**Background**

Fabrication shops move dies, castings and welded frames between bays that share no crane. Rails can't be laid, because other traffic crosses the floor. They need a flat, battery-driven, trackless transfer cart, driven by someone walking beside it. The floor is level, dry, bare concrete.

**Goals**

- Carry 10 t, with the load's centre within 150 mm of the deck's middle, both ways.
- Take loads that stand on four feet as small as 100 × 100 mm, anywhere on the deck.
- Drive at any speed up to 15 m/min, and work for 4 hours on a charge.
- Turn on the spot inside a 9 m circle.
- Offer a load floor of at least 4.0 × 2.2 m.
- Be driven from clear of the load without a cable, with a cabled control as a backup.
- Stop and hold when power fails. A dead, loaded cart must still be towable.

**Constraints**

- Outside size: at most 5.1 m long and 2.8 m wide, to pass the shop doors.
- Deck no higher than 500 mm, so that loads can be slid across from low stands.
- Ground clearance at least 40 mm, for door sills and floor joints.
- Empty mass at most 5 t, since the shops' cranes must be able to lift the cart onto a lorry.
- Electrics at 48 V, to suit the chargers already in use, with 4.4 kW of rated traction power.
- An emergency stop within reach at each end.
- Fifty carts a year.
- Works cost at most €30,000 each.
- Upkeep with ordinary workshop tools and a hoist.

---

## What 10 t does to each wheel place

With the load's centre 150 mm off both ways, the worst wheel place, a caster's, takes 98.1 × (0.5 + 0.15/3.0) × (0.5 + 0.15/1.57) = 32 kN of payload. The cart's own weight adds about 10 kN. I size every wheel place for 42.6 kN. With the casters trailing inward, that rises to about 45 kN. While the cart turns on the spot, both casters trail to the same side, and one can take up to (54 × 1.135 + 20 × 0.985)/1.57 = 52 kN.

One foot of a four-footed load carries 24.5 kN. With a factor of 1.5 for uneven standing, that is 37 kN on 100 × 100 mm.

## Where the wheels go, and other main choices

| Choice | Taken | Weighed | Why it loses |
|---|---|---|---|
| Wheels | Two driven at one end, two twin casters at the other | Drives in the middle, casters at four corners | Spins in 5.1 m, but six rigid supports can unload the drives; it needs springs |
| Deck | 10 mm plate on ribs | 20 mm plate | Adds about 880 kg; 63 ribs add about 200 kg |
| Reducer | Flat unit with a planetary stage in a 240 mm drum | Parallel-shaft unit, about 330 mm across | On an axle 175 mm up it would hang 10 mm off the floor; 40 is asked |
| Battery | Sealed lead-acid | Lithium | Dearer; the 444 kg of lead cells still fit the mass limit |

The cart steers by the difference in speed of its two drives. It turns about the middle of their axle, and the far corner then sweeps √(1.18² + 3.75²) = 3.93 m. That is a 7.9 m circle, so the simpler wheel layout is enough.

## Turning from rest decides the drive

Rolling is easy: 138 kN at an assumed resistance of 3% needs 4.1 kN. Each 2.2 kW motor gives 14 N m, so a wheel gets 14 × 110 × 0.85 = 1,310 N m. The pair push with 15 kN. At 1,500 rpm the 350 mm wheels run at 15.0 m/min.

Spinning from rest is the hard case, because the casters must first be dragged round. At a floor friction of 0.8, I estimate 530 N m of scrub per caster and 90 N m of drag in its swivel.

- With 200 mm of trail, that is 620/0.2 = 3.1 kN per caster. Both, at the 3.0 m wheelbase, ask 18.6 kN m. With the drive wheels' own scrub the total is about 23 kN m.
- At 120 A the drives give 2,910/0.175 × 1.85 = 31 kN m, for 30 s.
- With 100 mm of trail the casters alone would ask 37 kN m, and the cart would stall.

The peak of 2,910 N m is only 3% under the reducer's 3,000, and rests on an assumed efficiency of 0.85. At 0.95 it would be 3,250, so the controllers' current limit has to be set from measured torque before release. The reducer's torque arm is 365 mm long and presses a rubber buffer with 8 kN.

## Getting wheel loads into the frame

Each drive wheel sits on a shaft between two spherical roller bearings, 320 mm apart. Their housings hang under a 25 mm pad with the foot on top, so the wheel load presses into the frame. The bolts mainly grip against traction. The inner bearing locates the shaft, and the outer one floats.

Each caster turns on a slewing ring rated at 22 kN m. The wheel load tilts it with 42.6 × 0.2 = 8.5 kN m, or 10.4 at 52 kN. Its two wheels turn separately, which eases the scrub.

## A frame that twists, under a deck that must not dent

Two 250 mm channels run along the sides, and seven 200 mm channels cross between them. With the whole load at one point and the casters trailing outward, the load puts 166 MPa on the heavier side beam, at the vent hole nearest the middle and without help from the deck. S235 yields at 235.

Open channels twist more easily than boxes, which helps four unsprung wheel places to stay on the floor. They can also be welded and painted from inside the cart.

Plain 10 mm plate over the 500 mm clear between two beams would fail under a foot: even if 300 mm of width shared it, 37,000 × 500/8/5,000 = 460 MPa. Ribs 80 mm deep, 144 to 155 mm apart, bring my estimate down to 200 MPa at most. The two hatches over motors, battery and electrics can't be welded down, so they are S355 with 40 × 25 flats beneath.

## Making fifty a year

At this volume press tools don't pay. Plate is cut by laser, beams are sawn from stock sections, and only wheel cores and bearing housings are cast.

| Pieces | Material | Process | What it asks of the shape |
|---|---|---|---|
| Deck sheets, stringers, ribs, towing eye | S235 | Laser | Flat parts, mostly 10 mm |
| Hatches | S355 | Laser, drilled | Flats welded beneath |
| Main and cross beams, bearers | S235 | Saw, drill | Stock sections, square ends |
| Skirts | S235 | Laser, folded | One bend, mitred ends |
| Drive pads | S235 | Laser, drilled after welding | One jig, so that both axles line up |
| Wheel cores | Cast iron | Sand-cast, turned | Drafted pockets |
| Bearing housings | Ductile iron | Sand-cast, milled | Draft from a middle parting |
| Bearing covers | S355 | Turned | Round, with a spigot |
| Drive shafts, caster axles | 42CrMo4 | Turned, milled; shafts ground | Steps and keyseats |
| Caster plates and forks | S355 | Laser, weld, mill | Seats cut last |
| Battery trays | S235 | Laser, fold, weld | Hat section |

Bought parts include motors, reducers, brakes, encoders, bearings, slewing rings, tyres on steel bands, cells, motor controllers, safety relay and radio.

## Battery, cables and stopping

Twenty-four 2 V cells of 300 Ah sit in two trays. Each tray has its own fuse and plug, and hoists out whole. Two 60 mm holes per battery bay, one in each side, let charging gas out.

Main cables are 50 mm², for 108 A rated. Over the drive axle, motor conduits are tied under a bar and signal conduits above it.

Stop buttons at both ends, on the radio and on the pendant lie in two channels of a safety relay, which cuts the contactor and the drive enables separately. Spring-applied brakes hold 23 × 110 = 2,530 N m per wheel. To tow a dead cart, a socket spanner through a hole in each side winds the brake off. A switch then bars driving until the brake is set again.

The towing eye, of 20 mm plate, is welded to the far skirt where a deck rib meets it from behind. Towing with 10 t takes 4.1 kN for rolling, 2 × 3.1 to swing the casters round and, at an assumed fifth of the drives' 15 kN, 3 to turn motors and reducers along: 13.3 kN. Even on 50 mm of the 10 mm rib, that is only 27 MPa. The eye takes a rigid bar on a 20 mm pin, as a rope couldn't hold back a cart whose brakes are off. The skirt beside it must be marked for a rigid bar and at most 15 m/min, since faster towing overspeeds the motors; the marking isn't in the model yet.

## Assembly and service

1. Weld the frame upside down: cross beams with the webs between them, then pads, side beams, skirts and deck.
2. Tap the pads and lifting bosses, then blast and paint.
3. Build drives and casters on the bench, and bolt them up from below.
4. Fit the electrical box and cables, then hoist in the packed battery trays.
5. Test with the wheels raised, and close the hatches.

A ribbed hatch weighs about 145 kg and has threads for lifting eyes. Grease nipples are reached from under the skirt and through the side holes.

## Check against the brief

The model below doesn't yet have the stronger caster tyres and the bumpers asked for in this table and under the weak spots. Both hold up its release, and so do the other points still open below.

| Target | Verdict |
|---|---|
| 10 t payload | Straight runs to be tested. Side beam 166 of 235 MPa; wheel places up to 45 kN on straight runs, against tyres rated 54 (drive) and 47 (caster pair). Missed in turns: turning on the spot with the load off-centre can put 52 kN on one caster pair, a tenth over its rating. Each caster tyre must be rated for at least 52/2 = 26 kN, plus what one takes on when the two share unevenly; if it gets wider, so must the fork, and the scrub has to be worked out again |
| Feet of 100 × 100 mm | To be tested; estimate 200 MPa in the fixed deck, 230 to 250 in the S355 hatches |
| 15 m/min | Met: 15.0 at rated motor speed |
| 4 h on a charge | To be tested. 80% of 300 Ah allows 60 A on average; steady rolling takes about 30 |
| 9 m turning circle | Met in size: 7.9 m, or 2 × √(1.40² + 4.05²) = 8.6 m with the deepest bumpers that pass the doors. Turning from rest with 10 t is to be tested |
| Load floor 4.0 × 2.2 m | Met: 4.5 × 2.5 m, less 70 mm corner bevels |
| At most 5.1 × 2.8 m | Met without bumpers: 4.58 m from the near lamp to the towing eye, 2.50 m wide. To be worked out with them: they may stand out (2.8 − 2.5)/2 = 0.15 m at each side and (5.1 − 4.5)/2 = 0.3 m at each end |
| Deck at most 500 mm high | Met: 450. The bumpers will hold the deck off the stands, and that gap must be bridged before a load is slid across |
| Clearance at least 40 mm | Met empty: 50. Loaded, to be tested: 10 is left for tyre squash and sag |
| At most 5 t, liftable | Met by estimate: 4.1 t. Two sling legs at 45° pull 4.1 × 9.81/2/cos 45° = 28 kN each, on 4 t hoist rings |
| 48 V, 4.4 kW | Met: two motors of 2.2 kW. Still to be asked of the buyer: whether the chargers have a setting for sealed lead-acid cells and stay within the 40 A charging fuse |
| Cable-free control, cabled backup | Met: radio and pendant |
| Stop and hold without power; towable | Brakes, hand releases and a towing eye for the estimated 13.3 kN provided; to be tested |
| Emergency stop at each end | Buttons provided, reach not shown: they sit 0.26 m above the floor, and ISO 13850 gives 0.6 to 1.7 m. They must be raised, or the low place justified in the risk assessment, before release |
| Fifty a year | Met in method: no press tools, and patterns for only three castings |
| Upkeep with workshop tools and a hoist | Met for batteries, grease and brakes, and for tyres by exchange. Worn ones need a press, so wheels with new tyres are sold as exchange parts, the driven ones on their shafts, with bearings and housings, at about 115 kg each. Spanners and a hoist change them; their price has to be worked out |
| €30,000 | Not costed: parts and works hours have to be added up, with bumpers and stronger tyres, before release. Stock sections, lead-acid cells, only two driven wheels and no springs serve it |

Weak spots, all still open:

- At a floor friction of 1.0, turning from rest asks about 29 of the 31 kN m. On a grippier floor the cart may stall unless it first rolls to swing its casters. The tyres' friction on dry, bare concrete has to be measured; if it comes near 1.0, the casters need more trail or the drives more torque.
- An off-centre 10 t load can briefly overload one caster's tyres in a turn on the spot. The brief allows such loads, so centring them is no cure.
- Without springs, an uneven floor shifts load between the wheels. How much, also on sills and joints, has to be worked out and added to the loads that the new caster tyres are chosen for, and that the drive tyres and the frame are checked for.
- One photoelectric sensor at each end watches a narrow strip, not the cart's full width. The operator must still watch the path. Anyone beside that strip could be crushed, so pressure-sensitive bumpers all round, clear of the side holes and of everything fitted at the ends, must stop the cart, also when its sides swing out in turns. Their depth and cost have to be worked out. For turns on the spot, the control board holds the drive wheels, 0.925 m from the middle, to 15 × 0.925/4.29 = 3.2 m/min. Even the corner of the deepest bumpers then swings no faster than 15 m/min. In a curve about one stopped drive wheel, that corner is up to √(2.325² + 4.05²) = 4.67 m away and would reach 15 × 4.67/1.85 = 38 m/min, so the board slows both drives in curves until it keeps to 15 there too. The firmware for this isn't in the model yet, and has to be written and tested before release.

design.py (build123d, millimetres) builds the pieces and their assembly, and ends with product, the parts list, where each made piece names the folder of its shop programs. Its other words: bodies: what moves as one, the first standing still; joins: how the copies of a body hold; joints: a tree, each at 0 in the pose drawn; couples: gears, screws, belts and cables; rolls: how it runs on the floor; order: each copy with the way it comes from, and how far; show: about six seconds of the product at work; along: threaded on before the wire is fixed; carries: the load of its use; yearly: how many are made in a year; spec: the ratings, loads, sizes and flows of such a product; drives: what moves each axis; tools: tool points with their payload; harnesses: wires and cables with their ends, holds and runs, cut to length. Part 1 of 4:

FILE: design.py
"""Battery trackless transfer cart, 10 t: two driven wheels under the near end, two twin-wheel casters under the far end."""
import math

from build123d import *


# ---- Deck and skirts
WIDTH, LENGTH, HEIGHT = 2500, 4500, 450
PLATE, THICK_PLATE, PAD, TRAY_SHEET, BOX_SHEET, COPPER = 10, 20, 25, 4, 3, 3  # stock thicknesses
TOP = HEIGHT - PLATE  # underside of the deck
CORNER = 70  # bevel of the four corners, in plan
OVERHANG = 5  # deck beyond the skirts
SKIRT_X, SKIRT_Y = WIDTH / 2 - OVERHANG, LENGTH / 2 - OVERHANG
SKIRT_UPRIGHT, SKIRT_FOLD, SKIRT_ANGLE, SKIRT_RADIUS = 270, 70, 45, 12
SKIRT_STRAIGHT = SKIRT_UPRIGHT - (SKIRT_RADIUS + PLATE) * math.tan(math.radians(SKIRT_ANGLE / 2))
SKIRT_LIP = SKIRT_FOLD - (SKIRT_UPRIGHT - SKIRT_STRAIGHT)  # flat part of the fold
MITRE_ROOT, MITRE_TIP = 2, 20  # set-back of the fold's ends
CORNER_VEE = 2 * PLATE * math.tan(math.radians(45 / 2))  # the plates meet at their inner edges, and the weld fills the vee
END_SKIRT, SIDE_SKIRT = 2 * (SKIRT_X - CORNER) - CORNER_VEE, 2 * (SKIRT_Y - CORNER) - CORNER_VEE
CORNER_SKIRT = CORNER * math.sqrt(2) - CORNER_VEE
NICHE, NICHE_TOP, CHEEK_LOW, CHEEK_HIGH, CHEEK_DEEP = 380, 280, 118, 340, 60  # recess of the control panel
STOP_AT, SENSOR_AT, ALARM_AT = (-530, 260), (-415, 260), (480, 300)  # across and above the floor
STOP_HOLE, M30_HOLE, BUTTON_HOLE, BUTTON_PLATE = 44, 30.5, 22.3, (62, 80)
END_HOLES = [(*STOP_AT, STOP_HOLE), (*SENSOR_AT, M30_HOLE), (*ALARM_AT, M30_HOLE)]
AERIAL_AT, AERIAL_HOLE = (ALARM_AT[0], 245), 12.5  # under the near lamp
NEAR_HOLES = [*END_HOLES, (*AERIAL_AT, AERIAL_HOLE)]
DECK_SEAMS = (-1070, 650)  # on cross beams
HATCH_X, HATCH_FROM, HATCH_PITCH, HATCH_GAP = 565, -2210, 1140, 1.5
HATCH_Y = [HATCH_FROM + HATCH_PITCH * k for k in (0.5, 1.5)]
HATCH_SCREW_X, HATCH_SCREW_Y = 535, 440
HATCH_EYES = [(x, y) for x in (-490, 490) for y in (-250, 250)]  # clear of beams, cells and box; on four eyes it hangs level
HATCH_RIB, RIB_SETBACK = (40, 25), 20  # flats under the hatches; their ends from the beams
DECK_EDGE = LENGTH / 2 + HATCH_FROM

# ---- Frame
TRACK, CASTER_TRACK, WHEELBASE, CLEARANCE = 1850, 1570, 3000, 50
DRIVE_Y, CASTER_Y = -WHEELBASE / 2, WHEELBASE / 2
MAIN_SECTION, MAIN_LENGTH = (250, 80, 12), 4320  # channel: depth, flange, wall
MAIN_BACK = SKIRT_X - PLATE  # it lies on the side skirt and opens inward, to torch and paint gun
MAIN_X, MAIN_Z = MAIN_BACK - MAIN_SECTION[1], TOP - MAIN_SECTION[0] / 2
CROSS_SECTION = (200, 75, 11)  # rolled channels have tapered flanges and root fillets
FLANGE_TAPER = 0.1  # what reaches into a channel is cut to clear it
WHEEL_BAY, BAY, CASTER_BAY, AXLE_SETBACK = 620, 575, 710, 230  # between the backs of cross beams; first beam to drive axle
CROSS_Y = [DRIVE_Y - AXLE_SETBACK, *(DRIVE_Y - AXLE_SETBACK + WHEEL_BAY + k * BAY for k in range(4)), CASTER_Y - CASTER_BAY / 2, CASTER_Y + CASTER_BAY / 2]
CROSS_WAY = [-1, 1, 1, 1, 1, -1, 1]  # the way the flanges point
STRINGER_X, SNIPE, FIT_UP = 570, 12, 0.5  # inner face; clipped corners; gap inside a channel
FRONT_STRINGER, REAR_STRINGER = SKIRT_Y - PLATE + CROSS_Y[0], SKIRT_Y - PLATE - CROSS_Y[-1]
GUSSET, CORNER_STRINGER_X = 160, 1040
GUARD, GUARD_BEVEL = 1440, 40  # plates down to the ground clearance, round gear cases and battery
SIDE_HOLE, SIDE_HOLE_Z, SEAL_WELD, VENT = 60, 380, 5, (80, 60)  # through skirt and main beam; windows in the battery's stringers
# Ribs under the fixed deck: a load's foot of 37 kN on 100 x 100 stresses plate and ribs with 200 MPa at most
DECK_RIB, MIDDLE_RIB_PITCH, SIDE_RIB_PITCH = 80, 144, 155
SCALLOP, SCALLOP_PITCH, SCALLOPS = 22, 100, 4  # 30 cm2 in a rib's top edge, for the charging gas
# Four bosses take M24 swivel hoist rings of 4 t; the empty cart, hung on two legs at 45 degrees, pulls each with 29 kN
LIFT_BOSS, LIFT_BOSS_HIGH, LIFT_THREAD, LIFT_HOLE, LIFT_PLUG = 65, 50, 24, 30, 16
LIFT_POINTS = [(s * (CORNER_STRINGER_X + (PLATE + LIFT_BOSS) / 2), CROSS_Y[k] - LIFT_BOSS / 2) for s in (-1, 1) for k in (1, 4)]
LEDGE, FRONT_LEDGE, NEAR_LEDGES_Y = (150, 60, 12), 50, (-1900, -1640, -1420)
CABLE_BAR, CABLE_BAR_Z, POWER_TIE, SIGNAL_TIE = 40, 330, 195, 75
BEARER_SECTION, BOX_BRACKET_SECTION = (50, 50, 8), (100, 63, 8)  # angles
BOX_BRACKET, TORQUE_BRACKET = 270, (125, 100, PAD)
CROSS_Z, GROMMET_HOLE, GROMMET_OFF = TOP - CROSS_SECTION[0] / 2, 40, 50  # from the web's middle: the lips end 27 from the flanges' faces, the root fillets 24.5
CABLE_X, CABLE_Z = 535, CROSS_Z + GROMMET_OFF  # cable ways beside the stringers, clear of their welds
TIE_HOLE, TIE_SPAN, TIE_END = 10, 24, 55
LUG, LUG_SLOT = (40, 22), (14, 8)
TOW_EYE, TOW_PIN_AT, TOW_HOLE = (120, 55), 30, 22  # wide and long; a rigid bar pulls it with 13.3 kN, on a 20 mm pin clear of the deck's edge

# ---- Drive; lengths along the axle are from the wheel's middle, outward
DRIVE_WHEEL, DRIVE_WIDE = 350, 200
DRIVE_CORE, BAND, RIM_PILOT = 280, 10, 20  # press-on tyre: its bore and steel band; the length of the rim that starts it square
BAND_PRESS, BAND_STRETCH = 0.3, 0.2  # the rim's oversize, and the band's share of it as fitted
DRIVE_HUB, DRIVE_WEB, DRIVE_RIM, WHEEL_SEAT, WHEEL_PRESS = 150, 28, 18, 80, 0.05  # H7/r6
POCKET_DRAFT, CAST_FILLET, TREAD_EDGE = 3, 10, 8
BEARING_AT, BEARING_BORE, BEARING_OD, BEARING_WIDE = 160, 70, 125, 31  # 22214: shaft m6, housing H7
SEAL_BORE, SEAL_OD, SEAL_WIDE, SEAL_LEAD = 80, 100, 10, (77, 4)  # DIN 3760; the cone that opens a lip which faces it
COLLAR, COLLAR_WIDE = 95, 10
SLEEVE = BEARING_AT - BEARING_WIDE / 2 - DRIVE_WIDE / 2
NUT_THREAD, NUT_PITCH, NUT_OD, NUT_WIDE = 65, 2, 85, 16  # GUK 65
INNER_NUT_THREAD, INNER_NUT_OD, INNER_NUT_WIDE, INNER_SLEEVE = 70, 92, 18, 30  # GUK 70, which clamps the locating bearing
RELIEF_FROM, RELIEF_TO, UNDERCUT, SHAFT_OUT, SEAT_FROM, SHAFT_IN = 172, 177, 3.5, 194, -225, -342
PRESS, SLIP, LEAD_IN = 0.02, 0.03, 1  # on a shaft's diameter; chamfers
REDUCER_SEAT, HOLLOW_OD, HOLLOW_LONG = 65, 90, 116
REDUCER_AT = SHAFT_IN + HOLLOW_LONG / 2
HUB_SCREW, HUB_SCREW_AT = 16, 48  # two M10 set screws seat in countersunk dimples, and keep the reducer on its shaft
DIMPLE, DIMPLE_PILOT, DIMPLE_DEEP = 14, 5, 8
WHEEL_KEY, REDUCER_KEY = (22, 14, 160, 9), (18, 11, 110, 7)  # DIN 6885 A: wide, high, long, sunk; the reducer has two, pressed with 160 MPa at the peak
KEY_ROOM = 0.4
HOUSING_OD, HOUSING_WIDE, HOUSING_HIGH, HOUSING_DRAFT = 170, 56, 95, 1.5
FOOT, FOOT_THICK, FOOT_BOLTS, FOOT_DOWELS, SPOT_FACE = 320, 30, 128, 88, 44
TOOLING_HOLES, TOOLING = [(-150, 80), (150, 80)], 6.6  # hold the casting on the mill
DOWEL, DOWEL_LONG, DOWEL_SUNK = 12, 32, 18
NIPPLE_FACE, NIPPLE_SPOT, NIPPLE_THREAD = 82, 20, 8
COVER_OD, COVER_THICK, COVER_CIRCLE, COVER_RECESS, COVER_LIP = 166, 14, 146, 112, 86
COVER_SPIGOT, FLOAT = (HOUSING_WIDE - BEARING_WIDE) / 2 - 0.1, 1  # the outer bearing floats under its blind cover
COVER_THREAD, COVER_DRILL, COVER_POCKET = 15, 20, 9
GREASE_OUTLET = (0, -46)  # spent grease leaves each housing away from the wheel: by a valve in the blind cover, or under the lip on the reducer's side
# Shaft-mounted reducer: two helical stages lead from the motor to the axle, and a planetary stage on the axle carries the wheel's torque
CASE_RADIUS, CASE_WALL, FLANGE_WALL, NECK_OD, MOTOR_OFFSET = 120, 12, 25, 170, 190
CASE_BACK, DRUM_BACK, NECK = -221, -120, 38  # from the middle of its bore: motor flange, back of the planetary drum, half the bearing neck
TORQUE_ARM, TORQUE_LUG, ARM_THICK, ARM_END = 365, 20, 25, (310, 30)
PORT_LEAN, PORT_AT = 30, 165  # breather and drain: from the upright, so that the plug lies above the case's underside; toward the motor
STAGES = [(14, 56), (20, 100)]  # pitch radii of pinion and wheel, from the motor on
SUN, PLANET, PLANETS = 44, 77, 4  # pitch diameters of 16 and 28 teeth, module 2.75
ANNULUS = SUN + 2 * PLANET
STEPS_UP = [1 + ANNULUS / SUN, *(-wheel / pinion for pinion, wheel in STAGES[::-1])]  # from the wheel on: 110 to 1
BUFFER, BUFFER_WASHER, CASE_ROOM = (80, 30), 8, 25  # as fitted, 2 shorter than free; the peak's 8 kN squeezes one by 5; room above the case
FLANGE_OD, FLANGE_THICK, FLANGE_CIRCLE, FLANGE_SPIGOT, MOTOR_SHAFT = 250, 14, 215, 180, 28  # IEC FF215
MOTOR_OD, MOTOR_LONG, MOTOR_STUDS, MOTOR_STUD_HIGH = 170, 310, (205, 245), 105
MOTOR_AT = REDUCER_AT + CASE_BACK
BRAKE_OD, BRAKE_LONG, BRAKE_CIRCLE, BRAKE_BORE, BRAKE_HUB = 148, 55, 132, 25, 42
ENCODER_OD, ENCODER_LONG, ENCODER_SCREWS, ENCODER_BORE, ENCODER_HUB, ENCODER_GRUB = 58, 36, 38, 12, 22, 12
BRAKE_SOCKET, ENCODER_SOCKET = (0, BRAKE_OD / 2 + 12, 35), (0, ENCODER_OD / 2 + 12, 24)  # mouths of their M12 sockets
MOTOR_TORQUE, MOTOR_RPM, MOTOR_AMPS, PEAK_AMPS, EFFICIENCY = 14, 1500, 54, 120, 0.85
RATIO = math.prod(STEPS_UP)
AXLE_Z = DRIVE_WHEEL / 2
DRIVE_PAD, PAD_WINDOW, PAD_RIB = 420, (220, 320), 190
DRIVE_PAD_Z = AXLE_Z + HOUSING_HIGH
MOTOR_Y = DRIVE_Y + MOTOR_OFFSET
TERMINAL_BLOCK, HOOD_HIGH, HOOD_WALL = (40, 80), 16, 3
LEVER, LEVER_AT, LEVER_EYE = 190, 16, 16  # the brake's hand release: its length, its place on the brake, its tapped eye
RELEASE_ROD, ROD_TAIL, ROD_HOLE, ROD_WAY, RELEASE_PLAY = 1070, 10, 12, 20, 6  # M8; in service its nut stands clear of the rib
RELEASE_TRAVEL, FLANGE_NUT_HIGH = 20, 8  # the brake is free when the rod's jammed stop nut meets the inner wheel bay rib
SWITCH, SWITCH_AT, SWITCH_GAP, SWITCH_ARM = (28, 24, 30), (0, 102, -19), 0.5, (3, 30)  # the lever pushes its plunger 11 in, and forces its contact open in the first 2
SWITCH_SOCKET = (0, SWITCH_AT[1] + SWITCH[1] / 2 + 8, SWITCH_AT[2])
# Six holes a side vent the battery bays (57 cm2 each, for 40 needed), and lead to the brakes' release nuts and the swivels' nipples
SIDE_HOLE_Y = [k * MOTOR_Y / 5 for k in range(-5, 6, 2)]
SIDE_HOLES = [(y, SIDE_HOLE_Z, SIDE_HOLE + 2 * SEAL_WELD) for y in SIDE_HOLE_Y]

# ---- Caster
# A spin from rest with 10 t, at a friction of 0.8: each pair of wheels scrubs with 530 N m and its ring drags with 90, which is 3.1 kN at the trail.
# Both on the wheelbase, with the drive wheels' own scrub and rolling, ask 23 kN m; the drives give 31 at their peak, and need 7 once the casters trail.
CASTER_WHEEL, CASTER_WIDE, CASTER_CORE, CASTER_HUB, CASTER_WEB, CASTER_RIM = 300, 100, 230, 140, 24, 15
TRAIL, CAMBER, CASTER_RIB = 200, 3, 120  # fork and wheels swing under the ribs
AXLE, WHEEL_BEARING_BORE, WHEEL_BEARING_OD, WHEEL_BEARING_WIDE, CASTER_BORE = 50, 60, 110, 22, 100  # 6212-2RS, clearance C4: both rings and the tyre's band are pressed
BUSH_FLANGE, BUSH_BORE = (72, 8), AXLE + 0.1
TWIN_PITCH = CASTER_WIDE + 2 * BUSH_FLANGE[1]
CASTER_PLATE, CASTER_BOLTS, PLATE_WINDOW = (390, 350), (340, 240), 230
PLATE_TOOLING, CROWN_TOOLING = [(x, y) for x in (-182, 182) for y in (-70, 70)], 110  # hold plate and crown on the mill
CASTER_PLATE_Z = TOP - PAD - THICK_PLATE
SLEW_BORE, SLEW_OD, SLEW_HIGH, SLEW_STEP, SLEW_BALL = 170, 310, 46, 4, 20  # slewing ring; the peak wheel load of 42.6 kN tilts it with 8.5 kN m
SLEW_CIRCLES, SLEW_SCREWS, SLEW_THREAD, SLEW_PLAY, SLEW_SUNK, SLEW_SPIGOT = (200, 280), 12, 30, 0.1, 2, 3
SLEW_Z = CASTER_PLATE_Z + SLEW_SUNK - SLEW_HIGH
CROWN, CROWN_THICK, FORK_INSIDE = (290, 260), PAD - SLEW_SPIGOT, 2 * TWIN_PITCH + 1
CROWN_Z = SLEW_Z - CROWN_THICK
LEG_ROOT, LEG_EYE = 240, 55
KEEPER, KEEPER_SUNK, KEEPER_BOLTS, AXLE_END = (90, 36), 7, 56, 18

# ---- Battery
FOAM, SQUEEZED = (10, 12), 8  # sponge strip, wide and high; its height as fitted
CLAMP_SLEEVE, FUSE_PITCH, FUSE_TAB = (18, 35), 61, 1  # ANL fuse
CELL, CELL_ROW, POLE_HIGH, POLE_PITCH = (151, 171, 330), 6, 6, 76  # 2 V 300 Ah
CELL_GAP, PACKER_HIGH = 6, 300  # fluted packers fill the gaps and let air rise; cells 2 over size take packers of 4
CELL_X, CELL_Y = CELL[0] + CELL_GAP, CELL[1] + CELL_GAP
TRAY_Z, TRAY_RADIUS, TRAY_FLANGE = CLEARANCE + 5, 5, 240
TRAY_INSIDE = (CELL_ROW * CELL_X + CELL_GAP, 2 * CELL_Y + CELL_GAP)
TRAY_LONG = TRAY_INSIDE[0] + 2 * PLATE + 12
TRAY_Y = [y + (CROSS_SECTION[1] + BAY) / 2 for y in CROSS_Y[1:3]]
TRAY_BOLTS_X, TRAY_BOLTS_Y, BEARER_Y, CLAMP_SECTION = (-330, 0, 330), 216, 246, (80, 40, 6)
TRAY_HIGH = TRAY_SHEET + CELL[2] + SQUEEZED - CLAMP_SLEEVE[1]
CELL_TOP = TRAY_Z + TRAY_SHEET + CELL[2]
LINK_WIDE, LINK_SLOT, DRAIN = 20, 13, 12
TRAY_LUG, TRAY_HOOK, TRAY_HOOK_Y, TRAY_HOOK_Z = 50, 26, 132, CELL[2] + 20  # four eyes above the cells hoist the full tray
# Each tray's SB175 stands upright at the middle of its end, under a gap between two ledges, and is pulled straight up by its handle
BATTERY_SOCKET, SOCKET_SCREWS, SOCKET_LEADS, SOCKET_Z, SOCKET_PAD = (80, 55, 25), 28.6, 25, 240, (60, 60, 20)
PLUG_OUT, PLUG_NOSE, PLUG_SCREWS_AT, HAND_GAP = 55, (22, 47, 17), 25, 160
HANDLE, HANDLE_THICK, HANDLE_GRIP, HANDLE_LEG, HANDLE_WINDOW = (138, 110), 8, 20, 10, 45  # from the socket's mouth to the grip, and wide
DROP_TIES, LOW_TIE_Z = 125, 110  # the socket's leads come down on both sides of it, and loop under it

# ---- Electrical box behind its panel
BOX_X, BOX_FRONT, BOX_DEEP, BOX_Z, BOX_HIGH, BOX_RADIUS, BOX_FLANGE = 380, -2180, 320, 105, 255, 4, 130
BOX_Y, BOX_BACK, BOX_TOP = BOX_FRONT + BOX_DEEP / 2, BOX_FRONT + BOX_DEEP, BOX_Z + BOX_HIGH
BOX_BOLTS, BOX_MOUTH, RIM_X, LID_X = (492, 110), (734, 268), 395, 385
STRIP, LID_STRIP, PANEL_STRIP = 16, 760, 156  # tapped flats that stop lid and panel on their gaskets
LID_SCREWS, LID_STRIP_Y = [180 * k for k in range(-2, 3)], (BOX_DEEP - STRIP) / 2
PANEL, PANEL_Z, PANEL_SCREWS, BOX_WINDOW = (376, 170), 193, (360, 130), (322, 136)
PANEL_SHEET, PANEL_BACK = 4, BOX_FRONT - SQUEEZED
PANEL_Y = PANEL_BACK - PANEL_SHEET
ON_PANEL = {"isolator": (0, 180), "key": (-60, 180), "meter": (-122, 141), "charge": (-122, 215),
            "reset": (80, 197), "selector": (80, 147), "lamp": (145, 197), "pendant": (145, 147)}
METER_CUT, METER_SCREWS, CHARGE_HOLE, CHARGE_SCREWS, PENDANT_HOLE, ISOLATOR_SCREWS = (62, 22), 74, 45, 50, 20.3, 52
SINK, SINK_SCREWS = (730, 264), (700, 236)
SINK_TOP = BOX_Z + BOX_SHEET + PLATE
TERMINAL_HIGH, BUS_TAIL, EAR = 65, 155, 5  # power terminals above the heat sink; third hole of a bus bar; mounting ears
CONTROLLER_X, CONTROLLER_Y, CONTROLLER = 70, -1990, (120, 170, 55)
PLUS_Y, MINUS_Y, OUTPUT_AT, SOCKET_Y, COMMAND_X = -70, -40, (22, -5), 66, 34  # on a controller
CONTACTOR_POLES, FUSE_STUDS, FUSE_HIGH, SAFETY_RELAY = 20, (30, 40), 40, (100, 72, 30)
BOARD, BOARD_THICK, STANDOFF = (170, 130), 1.6, 10
ON_SINK = {"Motor controller": ([(-CONTROLLER_X, CONTROLLER_Y), (CONTROLLER_X, CONTROLLER_Y)], [(x, y) for x in (-52, 52) for y in (-77, 77)]),
           "Contactor": ([(-BUS_TAIL - CONTACTOR_POLES, CONTROLLER_Y + PLUS_Y)], [(0, -36), (0, 36)]),
           "Fuse block": ([(-305, -2050)], [(0, -70), (0, 70)]),
           "Minus post": ([(BUS_TAIL, CONTROLLER_Y + MINUS_Y)], [(0, -24), (0, 24)]),
           "Safety relay": ([(-290, -1928)], [(-10, -27), (-10, 27)]),
           "Converter": ([(275, -2100)], [(0, -44), (0, 44)])}  # places, and M5 screws about each
BOARD_AT = (270, -1975)
BOARD_HOLES = [(x, y) for x in (-79, 0, 79) for y in (-59, 59)]
COMMANDS = ["FWD", "REV", "LEFT", "RIGHT"]
STOPS = [[f"STOP_{channel}{k + end}" for channel in "AB" for end in (0, 1)] for k in range(4)]  # both channels, in and out: near, far, pendant, radio
BOARD_PLUGS = {"J1": ("Supply", 24, -48, ["+24V", "GND"]),
               "J2": ("Safety relay", -42, 52, ["ARMED", "GND", "STOP_A0", "STOP_A4", "STOP_B0", "STOP_B4", "+24V", "+24V_FUSED", "ENABLE", "RESET_OUT", "RESET_IN", "GND"]),
               **{ref: (f"{side} drive", -72, y, ["ENABLE", "GND", f"SPEED_{side[0]}", f"DIR_{side[0]}", f"READY_{side[0]}", "HELD", "KEY", None])
                  for ref, side, y in (("J3", "Left", 44), ("J4", "Right", 18))},
               "J5": ("Panel", -68, -46, ["+24V_FUSED", "NO_CHARGER", *STOPS[3], "+24V_FUSED", "RADIO_ON", "PENDANT_ON", "RESET_OUT", "RESET_IN", "ENABLE", "GND", None]),
               "J6": ("Pendant", -32, -46, ["PENDANT_ON", "GND", *COMMANDS, "KNOB_P", *STOPS[2], None]),
               "J7": ("Radio", 38, 2, ["RADIO_ON", "GND", *COMMANDS, "KNOB_R", *STOPS[3], None]),
               "J8": ("Near end", 48, -22, [*STOPS[0], "+24V", "GND", "CLEAR_NEAR", None]),
               "J9": ("Far end", 24, 40, [*STOPS[1], "+24V", "GND", "CLEAR_FAR", "+24V", "ALARM", None]),
               "J10": ("Near alarm", 52, -48, ["+24V", "ALARM"]), "J11": ("Key", -72, -20, ["KEY", None, None, None])}
RELEASE_PLUGS = {"J12": ("Left release", -68, 58, ["K1_OUT", "LEFT_BRAKE_SET"]), "J13": ("Right release", -56, 58, ["LEFT_BRAKE_SET", "ARMED"])}
GLANDS = {16: (8, 20, 24, 6, 22, 5), 20: (9, 25, 27, 10.5, 26, 6), 25: (10, 30, 32, 18.5, 32, 6),
          32: (10, 38, 35, 27.5, 41, 7), 40: (15, 53, 46, 25, 50, 9.5)}  # thread, flats, height, bore as tightened; nut
GLAND_Z, BACK_GLAND_Z = 280, CROSS_Z - GROMMET_OFF
BACK_GLANDS = {"battery": (-300, 40), "left motor": (-130, 32), "left signal": (-45, 25), "right signal": (45, 25), "right motor": (130, 32), "far end": (300, 25)}
SIDE_GLANDS = {"near end": (-1, -2010, 20), "near alarm": (1, -2060, 16), "radio": (1, -1975, 16)}
RECEIVER, RECEIVER_SCREWS, AERIAL_SOCKET = (120, 70, 40), 70, (68, -20, 22)

# ---- Fasteners
HEXAGON = {8: (13, 5.3), 10: (16, 6.4), 12: (18, 7.5), 16: (24, 10), 20: (30, 12.5)}  # across flats, head
CAP_HEAD = {3: (5.5, 2.5), 4: (7, 3), 5: (8.5, 4), 6: (10, 5), 12: (18, 10)}  # head, key
BUTTON_HEAD = {4: (7.6, 2.2, 2.5), 5: (9.5, 2.75, 3)}
CLEAR = {3: 3.2, 4: 4.5, 5: 5.5, 6: 6.6, 8: 9, 10: 11, 12: 13.5, 16: 17.5, 20: 22}
PITCH = {3: 0.5, 4: 0.7, 5: 0.8, 6: 1, 8: 1.25, 10: 1.5, 12: 1.75, 16: 2, 20: 2.5, 24: 3}
COUNTERSINK = 22.4  # ISO 10642 M10
LOCK_WASHER, THICK_WASHER = (21.4, 39, 3.4), (8.4, 21, 4)  # wedge-lock pair M20; DIN 7349 M8

STANDING = (Align.CENTER, Align.CENTER, Align.MIN)
HANGING = (Align.CENTER, Align.CENTER, Align.MAX)
SIDES = (-1, 1)


# ======== Shared sketches

def corners(x, y):
    return [(a * x, b * y) for a in SIDES for b in SIDES]


def on_circle(diameter, count, start=45):
    return [(diameter / 2 * math.cos(a), diameter / 2 * math.sin(a)) for a in (math.radians(start + 360 * k / count) for k in range(count))]


def half_section(*points):
    """Sketch to revolve about Z from corners (diameter, z); a third number chamfers that corner."""
    with BuildSketch(Plane.XZ) as sketch:
        Polygon(*[(p[0] / 2, p[1]) for p in points], align=None)
        for d, z, size in (p for p in points if len(p) == 3):
            chamfer(sketch.vertices().sort_by_distance((d / 2, z, 0))[0], size)
    return sketch.sketch


def folded_section(plane, outline, bends, radius, thickness):
    """Section of bent sheet; bends are pairs of an inside and an outside corner."""
    with BuildSketch(plane) as sketch:
        Polygon(*outline, align=None)
        for inside, outside in bends:
            fillet(sketch.vertices().sort_by_distance((*outline[inside], 0))[0], radius)
            fillet(sketch.vertices().sort_by_distance((*outline[outside], 0))[0], radius + thickness)
    return sketch.sketch


def channel_section(deep, flange, wall):
    with BuildSketch(Plane.YZ) as sketch:
        Rectangle(deep, flange, align=(Align.CENTER, Align.MIN))
        with Locations((0, wall)):
            Rectangle(deep - 2 * wall, flange, align=(Align.CENTER, Align.MIN), mode=Mode.SUBTRACT)
    return sketch.sketch


def angle_section(wide, high, wall):
    with BuildSketch(Plane.YZ) as sketch:
        Rectangle(wide, wall, align=Align.MIN)
        Rectangle(wall, high, align=Align.MIN)
    return sketch.sketch


def ring(bore, outside, high, edge=0):
    with BuildPart() as part:
        with BuildSketch():
            Circle(outside / 2)
            Circle(bore / 2, mode=Mode.SUBTRACT)
        extrude(amount=high)
        if edge:
            chamfer(part.edges().filter_by(GeomType.CIRCLE), edge)
    return part.part


def flat_bar(long, wide, high, holes=(), d=5):
    with BuildPart() as bar:
        Box(long, wide, high)
        for spot in holes:
            with Locations(spot):
                Hole(d / 2)
    return bar.part


# ======== Deck and skirts

def deck_sheet(start, end):
    with BuildPart() as deck:
        with BuildSketch() as plan:
            with Locations((0, -start)):
                Rectangle(WIDTH, LENGTH)
            chamfer(plan.vertices(), CORNER)
            with Locations((0, HATCH_FROM + HATCH_PITCH - start)):
                RectangleRounded(2 * HATCH_X, 2 * HATCH_PITCH, PLATE, mode=Mode.SUBTRACT)
            with Locations(*[(x, y - start) for x, y in LIFT_POINTS]):
                Circle(LIFT_HOLE / 2, mode=Mode.SUBTRACT)  # over the lifting bosses
            Rectangle(2 * WIDTH, end - start, align=(Align.CENTER, Align.MIN), mode=Mode.INTERSECT)
        extrude(amount=PLATE)
    return deck.part


def make_deck_wing():
    """Beside the near hatch; the left one is the right one turned over."""
    with BuildPart() as wing:
        add(deck_sheet(-LENGTH / 2, DECK_SEAMS[0]))
        split(bisect_by=Plane.YZ.offset(HATCH_X))
    return wing.part


def make_deck_edge():
    return flat_bar(2 * HATCH_X, DECK_EDGE, PLATE)


def make_middle_deck():
    return deck_sheet(*DECK_SEAMS)


def make_far_deck():
    return deck_sheet(DECK_SEAMS[1], LENGTH / 2)


def make_hatch():
    with BuildPart() as hatch:
        with BuildSketch():
            RectangleRounded(2 * (HATCH_X - HATCH_GAP), HATCH_PITCH - 2 * HATCH_GAP, PLATE)
        extrude(amount=PLATE)
        with Locations(*[(x, y, PLATE) for x, y in corners(HATCH_SCREW_X, HATCH_SCREW_Y)]):
            CounterSinkHole(CLEAR[10] / 2, COUNTERSINK / 2, counter_sink_angle=90)
        with Locations(*HATCH_EYES):
            Hole(10 / 2)  # M10 for lifting eyes
    return hatch.part


HATCH_BAYS = {"Short hatch rib": [(PLATE - SKIRT_Y + FRONT_LEDGE, CROSS_Y[0] - CROSS_SECTION[1])], "Long hatch rib": [CROSS_Y[:2]],
              "Battery hatch rib": [(CROSS_Y[k] + CROSS_SECTION[1], CROSS_Y[k + 1]) for k in (1, 2)]}


def hatch_rib(name):
    """Welded under a hatch across one bay, so that a load's foot of 37 kN stresses it with 230 MPa"""
    start, end = HATCH_BAYS[name][0]
    return flat_bar(end - start - 2 * RIB_SETBACK, *HATCH_RIB)


def make_short_hatch_rib():
    return hatch_rib("Short hatch rib")


def make_long_hatch_rib():
    return hatch_rib("Long hatch rib")


def make_battery_hatch_rib():
    return hatch_rib("Battery hatch rib")


def skirt(length, holes=(), niche=False):
    """Top edge on X, outer face at z = 0, the lower edge folded inward and mitred at both ends."""
    down, inward = math.cos(math.radians(SKIRT_ANGLE)), math.sin(math.radians(SKIRT_ANGLE))
    tip = (-SKIRT_UPRIGHT - SKIRT_FOLD * down, -SKIRT_FOLD * inward)
    knee = -SKIRT_UPRIGHT + PLATE * math.tan(math.radians(SKIRT_ANGLE / 2))
    outline = [(0, 0), (-SKIRT_UPRIGHT, 0), tip, (tip[0] + PLATE * inward, tip[1] - PLATE * down), (knee, -PLATE), (0, -PLATE)]
    with BuildPart() as part:
        extrude(folded_section(Plane.YZ, outline, [(4, 1)], SKIRT_RADIUS, PLATE), length / 2 - MITRE_ROOT, both=True)
        Box(length, SKIRT_STRAIGHT, PLATE, align=(Align.CENTER, Align.MAX, Align.MAX))
        with BuildSketch(Plane((0, *tip), x_dir=(1, 0, 0), z_dir=(0, -inward, down))):
            Polygon((length / 2 - MITRE_TIP, 0), (length / 2 - MITRE_ROOT, 0), (length / 2 - MITRE_ROOT, SKIRT_LIP), align=None)
            mirror(about=Plane.YZ)
        extrude(amount=-PLATE, mode=Mode.SUBTRACT)
        for x, z, d in holes:
            with Locations((x, z - TOP)):
                Hole(d / 2, PLATE)
        if niche:
            with Locations((0, NICHE_TOP - TOP)):
                Box(NICHE + 2 * THICK_PLATE, NICHE_TOP, SKIRT_FOLD, align=(Align.CENTER, Align.MAX, Align.MAX), mode=Mode.SUBTRACT)
    return part.part


def make_near_skirt():
    return skirt(END_SKIRT, NEAR_HOLES, niche=True)


def make_far_skirt():
    return skirt(END_SKIRT, END_HOLES)


def make_side_skirt():
    return skirt(SIDE_SKIRT, SIDE_HOLES)


def make_corner_skirt():
    return skirt(CORNER_SKIRT)


def make_niche_cheek():
    with BuildPart() as cheek:
        with BuildSketch():
            Rectangle(CHEEK_DEEP, NICHE_TOP - CHEEK_LOW, align=Align.MIN)
            with Locations((PLATE, 0)):
                Rectangle(CHEEK_DEEP - PLATE, CHEEK_HIGH - CHEEK_LOW, align=Align.MIN)
        extrude(amount=THICK_PLATE)
    return cheek.part


def make_button_plate():
    """Behind the skirt, thin enough for a 22 mm button (IEC 60947-5-1)."""
    with BuildPart() as plate:
        with BuildSketch():
            RectangleRounded(*BUTTON_PLATE, TRAY_SHEET)
            Circle(BUTTON_HOLE / 2, mode=Mode.SUBTRACT)
        extrude(amount=TRAY_SHEET)
    return plate.part


# ======== Frame

MAIN_HOLES = [(y, SIDE_HOLE_Z - MAIN_Z) for y in SIDE_HOLE_Y]


def make_main_beam():
    with BuildPart() as beam:
        extrude(channel_section(*MAIN_SECTION), MAIN_LENGTH / 2, both=True)
        with Locations(*MAIN_HOLES):
            Hole(SIDE_HOLE / 2)
    return beam.part


CROSS_HOLES = [(s * CABLE_X, CABLE_Z - CROSS_Z) for s in SIDES]
FIRST_CROSS_HOLES = [(x, BACK_GLAND_Z - CROSS_Z) for x, _ in BACK_GLANDS.values()]


def cross_beam(holes):
    with BuildPart() as beam:
        extrude(channel_section(*CROSS_SECTION), MAIN_X, both=True)
        with Locations(*holes):
            Hole(GROMMET_HOLE / 2)
    return beam.part


def make_cross_beam():
    return cross_beam(CROSS_HOLES)


def make_first_cross_beam():
    return cross_beam(FIRST_CROSS_HOLES)


def tie_places(start, end):
    return [start + TIE_END, (start + end) / 2, end - TIE_END]


def tongue(deep, flange, wall):
    """What fills a channel whose back is on Y and whose top is on X; it narrows toward the web, as the flanges thicken."""
    inset, taper = wall + FIT_UP, FLANGE_TAPER * (flange - wall) / 2
    with BuildSketch() as outline:
        Polygon((flange, -inset), (wall, -inset - taper), (wall, inset + taper - deep), (flange, inset - deep), align=None)
        chamfer(outline.vertices().group_by(Axis.X)[0], SNIPE)
    return outline.sketch


def stringer(length, tongues, deep=CROSS_SECTION[0]):
    """A web between two cross beams, top edge on X; a tongue reaches into each channel that opens toward it."""
    flange = CROSS_SECTION[1]
    start, end = flange * (tongues > 0), length - flange * (tongues > 1)
    with BuildPart() as web:
        with BuildSketch():
            if tongues:
                add(tongue(*CROSS_SECTION))
            if tongues > 1:
                mirror(about=Plane.YZ.offset(length / 2))
            with Locations((start, 0)):
                Rectangle(end - start, deep, align=(Align.MIN, Align.MAX))
            with Locations(*[(x, CABLE_Z - TOP) for x in tie_places(start, end)]), GridLocations(0, TIE_SPAN, 1, 2):
                Circle(TIE_HOLE / 2, mode=Mode.SUBTRACT)  # bridges for cable ties
        extrude(amount=PLATE)
    return web.part


RECEIVER_HOLES = [(CROSS_Y[0] - SIDE_GLANDS["radio"][1] + s * RECEIVER_SCREWS, GLAND_Z - TOP) for s in SIDES]


def make_near_stringer():
    with BuildPart() as plate:
        add(stringer(FRONT_STRINGER, 1))
        with Locations(*RECEIVER_HOLES):
            Hole(5 / 2)
    return plate.part


def make_stringer():
    return stringer(BAY, 1)


def make_battery_stringer():
    """Guards the tray's end down to the ground clearance; its windows lead the charging gas to the holes in the cart's side."""
    first, middle, _ = tie_places(CROSS_SECTION[1], BAY)
    with BuildPart() as plate:
        add(stringer(BAY, 1, TOP - CLEARANCE))
        chamfer(plate.edges().filter_by(Axis.Z).group_by(Axis.Y)[0], GUARD_BEVEL)
        with BuildSketch():
            with Locations((middle, SIDE_HOLE_Z + PLATE - TOP)), GridLocations(middle - first, 0, 2, 1):
                RectangleRounded(*VENT, SNIPE)
            with Locations((middle, SOCKET_Z - TOP)), GridLocations(2 * DROP_TIES, 0, 2, 1), GridLocations(TIE_SPAN, 0, 2, 1):
                Circle(TIE_HOLE / 2)
            with Locations((middle, LOW_TIE_Z - TOP)), GridLocations(0, TIE_SPAN, 1, 2):
                Circle(TIE_HOLE / 2)
        extrude(amount=PLATE, mode=Mode.SUBTRACT)
    return plate.part


SOCKET_HOLES = [(0, s * SOCKET_SCREWS / 2) for s in SIDES]
PLUG_HOLES = [(PLUG_SCREWS_AT, y) for _, y in SOCKET_HOLES]


def make_socket_pad():
    """Stands a battery socket off its stringer, so that fingers pass behind the plug's handle."""
    return flat_bar(*SOCKET_PAD, SOCKET_HOLES, 6)


def make_guard_plate():
    with BuildPart() as guard:
        with BuildSketch() as outline:
            Rectangle(GUARD, TOP - CROSS_SECTION[0] - CLEARANCE, align=(Align.CENTER, Align.MIN))
            chamfer(outline.vertices().group_by(Axis.Y)[0], SNIPE)
        extrude(amount=PLATE)
    return guard.part


def make_closing_stringer():
    return stringer(CROSS_Y[5] - CROSS_Y[4], 2)


def make_far_stringer():
    return stringer(REAR_STRINGER, 1)


RIB_DEEP, ROD_AT = TOP - DRIVE_PAD_Z - PAD, (AXLE_SETBACK + MOTOR_OFFSET, AXLE_Z + LEVER - TOP)


def make_wheel_bay_rib():
    with BuildPart() as rib:
        add(stringer(WHEEL_BAY, 0, RIB_DEEP))
        with Locations(ROD_AT):
            Hole(ROD_HOLE / 2)
    return rib.part


def make_caster_bay_rib():
    return stringer(CASTER_BAY, 0, CASTER_RIB)


def make_reducer_rib():
    """Stands clear of the gear case and the release rod, which rock about the axle."""
    with BuildPart() as rib:
        add(stringer(WHEEL_BAY, 0, TOP - AXLE_Z - CASE_RADIUS - CASE_ROOM))
        with Locations(ROD_AT):
            Hole(ROD_WAY / 2)
    return rib.part


def deck_rib(length, tongues, scalloped=False):
    """Stiffens the deck from web to web, top edge on X; like a stringer, it reaches into each channel that opens toward it."""
    flange = CROSS_SECTION[1]
    start, end = flange * (tongues > 0), length - flange * (tongues > 1)
    with BuildPart() as rib:
        with BuildSketch():
            if tongues:
                add(tongue(*CROSS_SECTION))
                Rectangle(length, DECK_RIB, align=(Align.MIN, Align.MAX), mode=Mode.INTERSECT)
            if tongues > 1:
                mirror(about=Plane.YZ.offset(length / 2))
            with Locations(((start + end) / 2, 0)):
                Rectangle(end - start, DECK_RIB, align=(Align.CENTER, Align.MAX))
                if scalloped:
                    with GridLocations(SCALLOP_PITCH, 0, SCALLOPS, 1):
                        Circle(SCALLOP, mode=Mode.SUBTRACT)
        extrude(amount=PLATE)
    return rib.part


def make_near_deck_rib():
    return deck_rib(FRONT_STRINGER, 1)


def make_wheel_deck_rib():
    """Across the cart, over a drive wheel."""
    return deck_rib(2 * PAD_RIB - PLATE, 0)


def make_deck_rib():
    return deck_rib(BAY, 1, scalloped=True)


def make_closing_deck_rib():
    return deck_rib(CROSS_Y[5] - CROSS_Y[4], 2)


def make_caster_deck_rib():
    return deck_rib(CASTER_BAY, 0)


def make_far_deck_rib():
    return deck_rib(REAR_STRINGER, 1)


def make_lifting_boss():
    """Welded into the corner of a cross beam and a rib, right under the deck, on which the hoist ring seats."""
    return flat_bar(LIFT_BOSS, LIFT_BOSS, LIFT_BOSS_HIGH, [(0, 0)], LIFT_THREAD)


def make_side_rib():
    """Carries a cross beam's web on into the main beam."""
    with BuildPart() as rib:
        extrude(tongue(*MAIN_SECTION), PLATE)
    return rib.part


def make_gusset():
    high = MAIN_SECTION[0] - CROSS_SECTION[0]
    with BuildPart() as gusset:
        with BuildSketch():
            Polygon((SNIPE, 0), (0, -SNIPE), (0, -high), (SNIPE, -high), (GUSSET, -SNIPE), (GUSSET, 0), align=None)
        extrude(amount=PLATE)
    return gusset.part


def make_drive_pad():
    with BuildPart() as pad:
        with BuildSketch():
            with Locations((0, WHEEL_BAY / 2 - AXLE_SETBACK)):
                Rectangle(DRIVE_PAD, WHEEL_BAY)
            RectangleRounded(*PAD_WINDOW, SNIPE, mode=Mode.SUBTRACT)
        extrude(amount=PAD)
        with Locations(*corners(BEARING_AT, FOOT_BOLTS)):
            Hole(20 / 2)
        with Locations(*corners(BEARING_AT, FOOT_DOWELS)):
            Hole((DOWEL + FIT_UP) / 2)  # the dowels guide the drive in; the bolts' grip carries the traction
    return pad.part


INNER_RING_HOLES, OUTER_RING_HOLES = [on_circle(circle, SLEW_SCREWS, 180 / SLEW_SCREWS) for circle in SLEW_CIRCLES]
CASTER_HOLES, HEAD_HOLE = corners(CASTER_BOLTS[0] / 2, CASTER_BOLTS[1] / 2), CAP_HEAD[12][0] + 1


def make_caster_pad():
    with BuildPart() as pad:
        with BuildSketch() as outline:
            with Locations((MAIN_X - CASTER_TRACK / 2, 0)):
                Rectangle(MAIN_X - STRINGER_X - PLATE, CASTER_BAY, align=(Align.MAX, Align.CENTER))
            chamfer(outline.vertices(), SNIPE)
        extrude(amount=PAD)
        with Locations(*OUTER_RING_HOLES):
            Hole(HEAD_HOLE / 2)  # the heads of the ring's screws are the pilots
        with Locations(*CASTER_HOLES):
            Hole(20 / 2)
    return pad.part


LEDGE_HOLE = LEDGE[1] / 2 - (STRINGER_X - HATCH_SCREW_X)


def make_hatch_ledge():
    return flat_bar(*LEDGE, [(0, LEDGE_HOLE)], 10)


def make_plain_ledge():
    return flat_bar(*LEDGE)


def make_near_ledge():
    return flat_bar(2 * STRINGER_X, FRONT_LEDGE, LEDGE[2])


CABLE_BAR_HOLES = [(x + u, 0) for tie in (POWER_TIE, SIGNAL_TIE) for x, u in corners(tie, TIE_SPAN / 2)]


def make_cable_bar():
    """Over the drive axle: the motors' conduits are tied under it, the signals' on top."""
    return flat_bar(2 * STRINGER_X, CABLE_BAR, PLATE, CABLE_BAR_HOLES, TIE_HOLE)


def angle_bar(section, length, holes, d):
    with BuildPart() as bar:
        extrude(angle_section(*section), length / 2, both=True)
        with Locations(*holes):
            Hole(d / 2)
    return bar.part


BEARER_HOLES = [(x, BEARER_Y - TRAY_BOLTS_Y) for x in TRAY_BOLTS_X]
BOX_BRACKET_HOLES = [(s * BOX_BOLTS[1], STRINGER_X - BOX_BOLTS[0]) for s in SIDES]
TORQUE_HOLES = [((BUFFER[0] - TORQUE_BRACKET[0]) / 2, 0)]


def make_tray_bearer():
    return angle_bar(BEARER_SECTION, 2 * STRINGER_X, BEARER_HOLES, 8)


def make_box_bracket():
    return angle_bar(BOX_BRACKET_SECTION, BOX_BRACKET, BOX_BRACKET_HOLES, 8)


def make_torque_bracket():
    return flat_bar(*TORQUE_BRACKET, TORQUE_HOLES, CLEAR[16])


def make_tie_lug():
    with BuildPart() as lug:
        with BuildSketch() as outline:
            Rectangle(*LUG, align=(Align.CENTER, Align.MIN))
            fillet(outline.vertices().group_by(Axis.Y)[-1], TRAY_SHEET)
            with Locations((0, LUG[1] / 2)):
                SlotOverall(*LUG_SLOT, mode=Mode.SUBTRACT)
        extrude(amount=TRAY_SHEET)
    return lug.part


def make_towing_eye():
    """Lies flat on the far skirt, across the end of the middle deck rib, which takes the pull."""
    with BuildPart() as eye:
        with BuildSketch() as outline:
            Rectangle(*TOW_EYE, align=(Align.CENTER, Align.MIN))
            fillet(outline.vertices().group_by(Axis.Y)[-1], TOW_EYE[1] - TOW_PIN_AT)
            with Locations((0, TOW_PIN_AT)):
                Circle(TOW_HOLE / 2, mode=Mode.SUBTRACT)
        extrude(amount=THICK_PLATE)
    return eye.part


# ======== Wheels and drives

def wheel_blank(core, wide, hub, web, rim):
    """Hub, web and rim, with a drafted pocket on each side."""
    lean, seat, pilot = (wide - web) / 2 * math.tan(math.radians(POCKET_DRAFT)), core + BAND_PRESS, core - BAND_PRESS
    with BuildPart() as blank:
        revolve(half_section((0, -wide / 2), (seat, -wide / 2, LEAD_IN), (seat, wide / 2 - RIM_PILOT), (pilot, wide / 2 - RIM_PILOT), (pilot, wide / 2, LEAD_IN), (0, wide / 2)), Axis.Z)
        with BuildSketch(Plane.XZ) as pocket:
            Polygon((hub / 2, wide / 2), (hub / 2 + lean, web / 2), (core / 2 - rim - lean, web / 2), (core / 2 - rim, wide / 2), align=None)
            fillet(pocket.vertices().group_by(Axis.Y)[0], CAST_FILLET)
            mirror(about=Plane.XZ)
        revolve(axis=Axis.Z, mode=Mode.SUBTRACT)
    return blank.part


def keyway_top(seat, key):
    return seat / 2 + key[1] - key[3] + KEY_ROOM


def make_drive_core():
    with BuildPart() as core:
        add(wheel_blank(DRIVE_CORE, DRIVE_WIDE, DRIVE_HUB, DRIVE_WEB, DRIVE_RIM))
        Hole(WHEEL_SEAT / 2)  # H7
        chamfer(core.edges(Select.LAST).filter_by(GeomType.CIRCLE), LEAD_IN)
        Box(keyway_top(WHEEL_SEAT, WHEEL_KEY), WHEEL_KEY[0], DRIVE_WIDE, align=(Align.MIN, Align.CENTER, Align.CENTER), mode=Mode.SUBTRACT)
    return core.part


def make_caster_core():
    with BuildPart() as core:
        add(wheel_blank(CASTER_CORE, CASTER_WIDE, CASTER_HUB, CASTER_WEB, CASTER_RIM))
        with Locations(Pos(0, 0, CASTER_WIDE / 2), Pos(0, 0, -CASTER_WIDE / 2) * Rot(180, 0, 0)):
            CounterBoreHole(CASTER_BORE / 2, (WHEEL_BEARING_OD - PRESS) / 2, WHEEL_BEARING_WIDE)  # N7
        mouths = core.edges().filter_by(GeomType.CIRCLE).group_by(Axis.Z)
        chamfer([mouths[end].sort_by(SortBy.RADIUS)[0] for end in (0, -1)], LEAD_IN)
    return core.part


def tread(core, wheel, wide, camber=0):
    """The polyurethane of a press-on tyre, which its maker casts and bonds on a steel band."""
    low, high = [(wheel / 2 - camber, s * wide / 2) for s in SIDES]
    with BuildPart() as tyre:
        with BuildSketch(Plane.XZ) as section:
            with BuildLine():
                Polyline(high, (core / 2, wide / 2), (core / 2, -wide / 2), low)
                if camber:
                    ThreePointArc(low, (wheel / 2, 0), high)
                else:
                    Line(low, high)
            make_face()
            fillet(section.vertices().group_by(Axis.X)[-1], TREAD_EDGE)
        revolve(axis=Axis.Z)
    return tyre.part


def make_drive_tread():
    return tread(DRIVE_CORE + 2 * BAND, DRIVE_WHEEL, DRIVE_WIDE)


def make_caster_tread():
    return tread(CASTER_CORE + 2 * BAND, CASTER_WHEEL, CASTER_WIDE, CAMBER)


def make_tyre_band(bore, wide):
    fitted = bore + BAND_STRETCH
    return revolved((fitted, -wide / 2, LEAD_IN), (bore + 2 * BAND, -wide / 2), (bore + 2 * BAND, wide / 2), (fitted, wide / 2, LEAD_IN))


SHAFT_KEYS = [(0, 0, WHEEL_SEAT, WHEEL_KEY), *[(angle, REDUCER_AT, REDUCER_SEAT, REDUCER_KEY) for angle in (0, 180)]]
HUB_SCREWS = [Rot(0, 0, 90 * s) * Pos(HOLLOW_OD / 2, 0, HUB_SCREW_AT) * Rot(0, 90, 0) for s in SIDES]
INNER_RELIEF = (-RELIEF_TO - INNER_SLEEVE, -RELIEF_FROM - INNER_SLEEVE)


def make_drive_shaft():
    hub, journal, shoulder = DRIVE_WIDE / 2, BEARING_BORE + PRESS, BEARING_WIDE / 2 - BEARING_AT
    dimple = revolved((0, -DIMPLE_DEEP), (DIMPLE_PILOT, 0.3 * DIMPLE_PILOT - DIMPLE_DEEP), (DIMPLE_PILOT, (DIMPLE_PILOT - DIMPLE) / 2), (DIMPLE, 0), (0, 0))
    with BuildPart() as shaft:
        revolve(half_section(
            (0, SHAFT_IN), (REDUCER_SEAT - SLIP, SHAFT_IN, LEAD_IN), (REDUCER_SEAT - SLIP, SEAT_FROM),
            (INNER_NUT_THREAD, SEAT_FROM, NUT_PITCH), (INNER_NUT_THREAD, INNER_RELIEF[0]), *[(INNER_NUT_THREAD - UNDERCUT, z) for z in INNER_RELIEF],
            (journal, INNER_RELIEF[1]), (journal, shoulder), (SEAL_BORE, shoulder, LEAD_IN), (SEAL_BORE, -hub - COLLAR_WIDE),
            (COLLAR, -hub - COLLAR_WIDE, LEAD_IN), (COLLAR, -hub, LEAD_IN), (WHEEL_SEAT + WHEEL_PRESS, -hub), (WHEEL_SEAT + WHEEL_PRESS, hub - 2, LEAD_IN),
            (journal, hub - 2), (journal, RELIEF_FROM, LEAD_IN), (NUT_THREAD - UNDERCUT, RELIEF_FROM), (NUT_THREAD - UNDERCUT, RELIEF_TO),
            (NUT_THREAD, RELIEF_TO), (NUT_THREAD, SHAFT_OUT, NUT_PITCH), (0, SHAFT_OUT)), Axis.Z)
        for angle, z, seat, (wide, _, long, sunk) in SHAFT_KEYS:
            with BuildSketch(Plane.YZ.rotated((0, 0, angle)).offset(seat / 2 - sunk)):
                with Locations((0, z)):
                    SlotOverall(long, wide, rotation=90)
            extrude(amount=2 * sunk, mode=Mode.SUBTRACT)
        with Locations((0, 0, REDUCER_AT)), Locations(*HUB_SCREWS), Locations((0, 0, (REDUCER_SEAT - HOLLOW_OD) / 2)):
            add(dimple, mode=Mode.SUBTRACT)
    return shaft.part


def make_seal_sleeve():
    bore = BEARING_BORE + 0.1
    with BuildPart() as sleeve:
        revolve(half_section((bore, 0, LEAD_IN), (COLLAR, 0, LEAD_IN), (COLLAR, COLLAR_WIDE, LEAD_IN), (SEAL_BORE, COLLAR_WIDE),
                             (SEAL_BORE, SLEEVE, LEAD_IN), (bore, SLEEVE, LEAD_IN / 2)), Axis.Z)
    return sleeve.part

def make_inner_sleeve():
    """Between the locating bearing and its nut; the lip that lets spent grease out runs on it."""
    bore = BEARING_BORE + 0.1
    return revolved((bore, 0, LEAD_IN / 2), (SEAL_BORE, 0, LEAD_IN / 2), (SEAL_BORE, INNER_SLEEVE - SEAL_LEAD[1]), (SEAL_LEAD[0], INNER_SLEEVE), (bore, INNER_SLEEVE, LEAD_IN / 2))


def housing_outline(stock=0):
    """Ring and foot at the parting, with the stock that is milled off the foot."""
    with BuildSketch() as outline:
        Circle(HOUSING_OD / 2)
        Rectangle(HOUSING_OD, HOUSING_HIGH, align=(Align.CENTER, Align.MIN))
        with Locations((0, HOUSING_HIGH + stock)):
            Rectangle(FOOT, FOOT_THICK + 3 + stock, align=(Align.CENTER, Align.MAX))
        under = outline.vertices().filter_by(lambda v: 1 < v.Y < HOUSING_HIGH - 1)
        fillet(under, CAST_FILLET)
    return outline.sketch


def make_bearing_housing():
    with BuildPart() as housing:
        extrude(housing_outline(stock=3), HOUSING_WIDE / 2, both=True, taper=HOUSING_DRAFT)
        split(bisect_by=Plane.XZ.offset(-HOUSING_HIGH))
        Hole(BEARING_OD / 2)
        chamfer(housing.edges(Select.LAST).filter_by(GeomType.CIRCLE), LEAD_IN)
        with Locations(Pos(0, 0, HOUSING_WIDE / 2), Pos(0, 0, -HOUSING_WIDE / 2) * Rot(180, 0, 0)), Locations(*on_circle(COVER_CIRCLE, 4)):
            CounterBoreHole(6.8 / 2, 8 / 2, COVER_THREAD, COVER_DRILL)  # M8
        with Locations(Plane.XZ.offset(FOOT_THICK - HOUSING_HIGH)), GridLocations(2 * FOOT_BOLTS, 0, 2, 1):
            Hole(CLEAR[20] / 2, FOOT_THICK)
            Cylinder(SPOT_FACE / 2, FOOT_THICK, align=STANDING, mode=Mode.SUBTRACT)
        with Locations(Plane.XZ.offset(-HOUSING_HIGH)), GridLocations(2 * FOOT_DOWELS, 0, 2, 1):
            Hole(DOWEL / 2, DOWEL_SUNK)
        with Locations(Plane.XZ.offset(NIPPLE_FACE)):
            CounterBoreHole(9 / 2, 10 / 2, NIPPLE_THREAD, NIPPLE_FACE)  # M10 x 1, into the bearing's grease groove
            Cylinder(NIPPLE_SPOT / 2, NIPPLE_THREAD, align=STANDING, mode=Mode.SUBTRACT)
        with Locations(*TOOLING_HOLES):
            Hole(TOOLING / 2)
    return housing.part


def bearing_cover(spigot, middle):
    """Its flange is bedded in liquid gasket, which is not drawn"""
    with BuildPart() as cover:
        revolve(half_section((COVER_RECESS, -spigot), (BEARING_OD - 0.08, -spigot, LEAD_IN), (BEARING_OD - 0.08, 0), (COVER_OD, 0, LEAD_IN / 2),
                             (COVER_OD, COVER_THICK, LEAD_IN), *middle), Axis.Z)
        with Locations(*on_circle(COVER_CIRCLE, 4)):
            Hole(CLEAR[8] / 2)
    return cover.part


def make_seal_cover():
    seat = COVER_THICK - SEAL_WIDE
    return bearing_cover(COVER_SPIGOT, [(SEAL_OD, COVER_THICK, LEAD_IN), (SEAL_OD, seat), (COVER_LIP, seat), (COVER_LIP, 0), (COVER_RECESS, 0)])


def make_blind_cover():
    with BuildPart() as cover:
        add(bearing_cover(COVER_SPIGOT - FLOAT, [(0, COVER_THICK), (0, COVER_POCKET), (COVER_RECESS, COVER_POCKET)]))
        with Locations(GREASE_OUTLET):
            Hole(10 / 2)  # M10 x 1
    return cover.part


# ======== Casters

def make_caster_plate():
    with BuildPart() as plate:
        with BuildSketch():
            RectangleRounded(*CASTER_PLATE, THICK_PLATE)
            Circle(PLATE_WINDOW / 2, mode=Mode.SUBTRACT)
            with Locations(*CASTER_HOLES):
                Circle(CLEAR[20] / 2, mode=Mode.SUBTRACT)
        extrude(amount=THICK_PLATE)
        Cylinder((SLEW_OD + SLEW_PLAY) / 2, SLEW_SUNK, align=STANDING, mode=Mode.SUBTRACT)
        chamfer(plate.edges(Select.LAST).filter_by(GeomType.CIRCLE).sort_by(Axis.Z)[0], LEAD_IN / 2)
        with Locations(*OUTER_RING_HOLES):
            Hole(CLEAR[12] / 2)
        with Locations(*PLATE_TOOLING):
            Hole(TOOLING / 2)
    return plate.part


def make_fork_crown():
    """Seat and spigot of the slewing ring are cut once the legs are welded on."""
    with BuildPart() as crown:
        with BuildSketch() as outline:
            Rectangle(*CROWN)
            chamfer(outline.vertices(), (CROWN[1] - LEG_ROOT) / 2)
        extrude(amount=CROWN_THICK)
        Cylinder((SLEW_BORE - SLEW_PLAY) / 2, PAD, align=STANDING)
        chamfer(crown.edges().sort_by(Axis.Z)[-1], LEAD_IN / 2)
        with Locations(*INNER_RING_HOLES):
            Hole(CLEAR[12] / 2)
        with Locations(*on_circle(CROWN_TOOLING, 4)):
            Hole(TOOLING / 2)
    return crown.part


KEEPER_Z = AXLE / 2 - KEEPER_SUNK + KEEPER[1] / 2  # above the axle
KEEPER_HOLES = [(s * KEEPER_BOLTS / 2, KEEPER_Z) for s in SIDES]


def make_fork_leg():
    with BuildPart() as leg:
        with BuildSketch() as outline:
            high = CROWN_Z - CASTER_WHEEL / 2
            Polygon((-TRAIL - LEG_ROOT / 2, high), (-0.7 * LEG_EYE, -LEG_EYE), (LEG_EYE, -LEG_EYE), (LEG_EYE, high / 2), (LEG_ROOT / 2 - TRAIL, high), align=None)
            fillet(outline.vertices().filter_by(lambda v: v.Y < high - 1), LEG_EYE - 5)
        extrude(amount=THICK_PLATE)
        Hole(AXLE / 2)  # H7; both legs are bored in line after welding, and the program gives the cut of one
        chamfer(leg.edges(Select.LAST).filter_by(GeomType.CIRCLE).sort_by(Axis.Z)[-1], LEAD_IN)
        with Locations(*KEEPER_HOLES):
            Hole(10 / 2)
    return leg.part


FORK_OUT = FORK_INSIDE / 2 + THICK_PLATE


def make_caster_axle():
    with BuildPart() as axle:
        revolve(half_section((0, -FORK_OUT - 2), (AXLE - SLIP, -FORK_OUT - 2, 2), (AXLE - SLIP, FORK_OUT + AXLE_END, LEAD_IN), (0, FORK_OUT + AXLE_END)), Axis.Z)
        with Locations((0, AXLE / 2, FORK_OUT + PLATE / 2)):
            Box(AXLE, 2 * KEEPER_SUNK, PLATE + FIT_UP, mode=Mode.SUBTRACT)  # the keeper's slot
    return axle.part
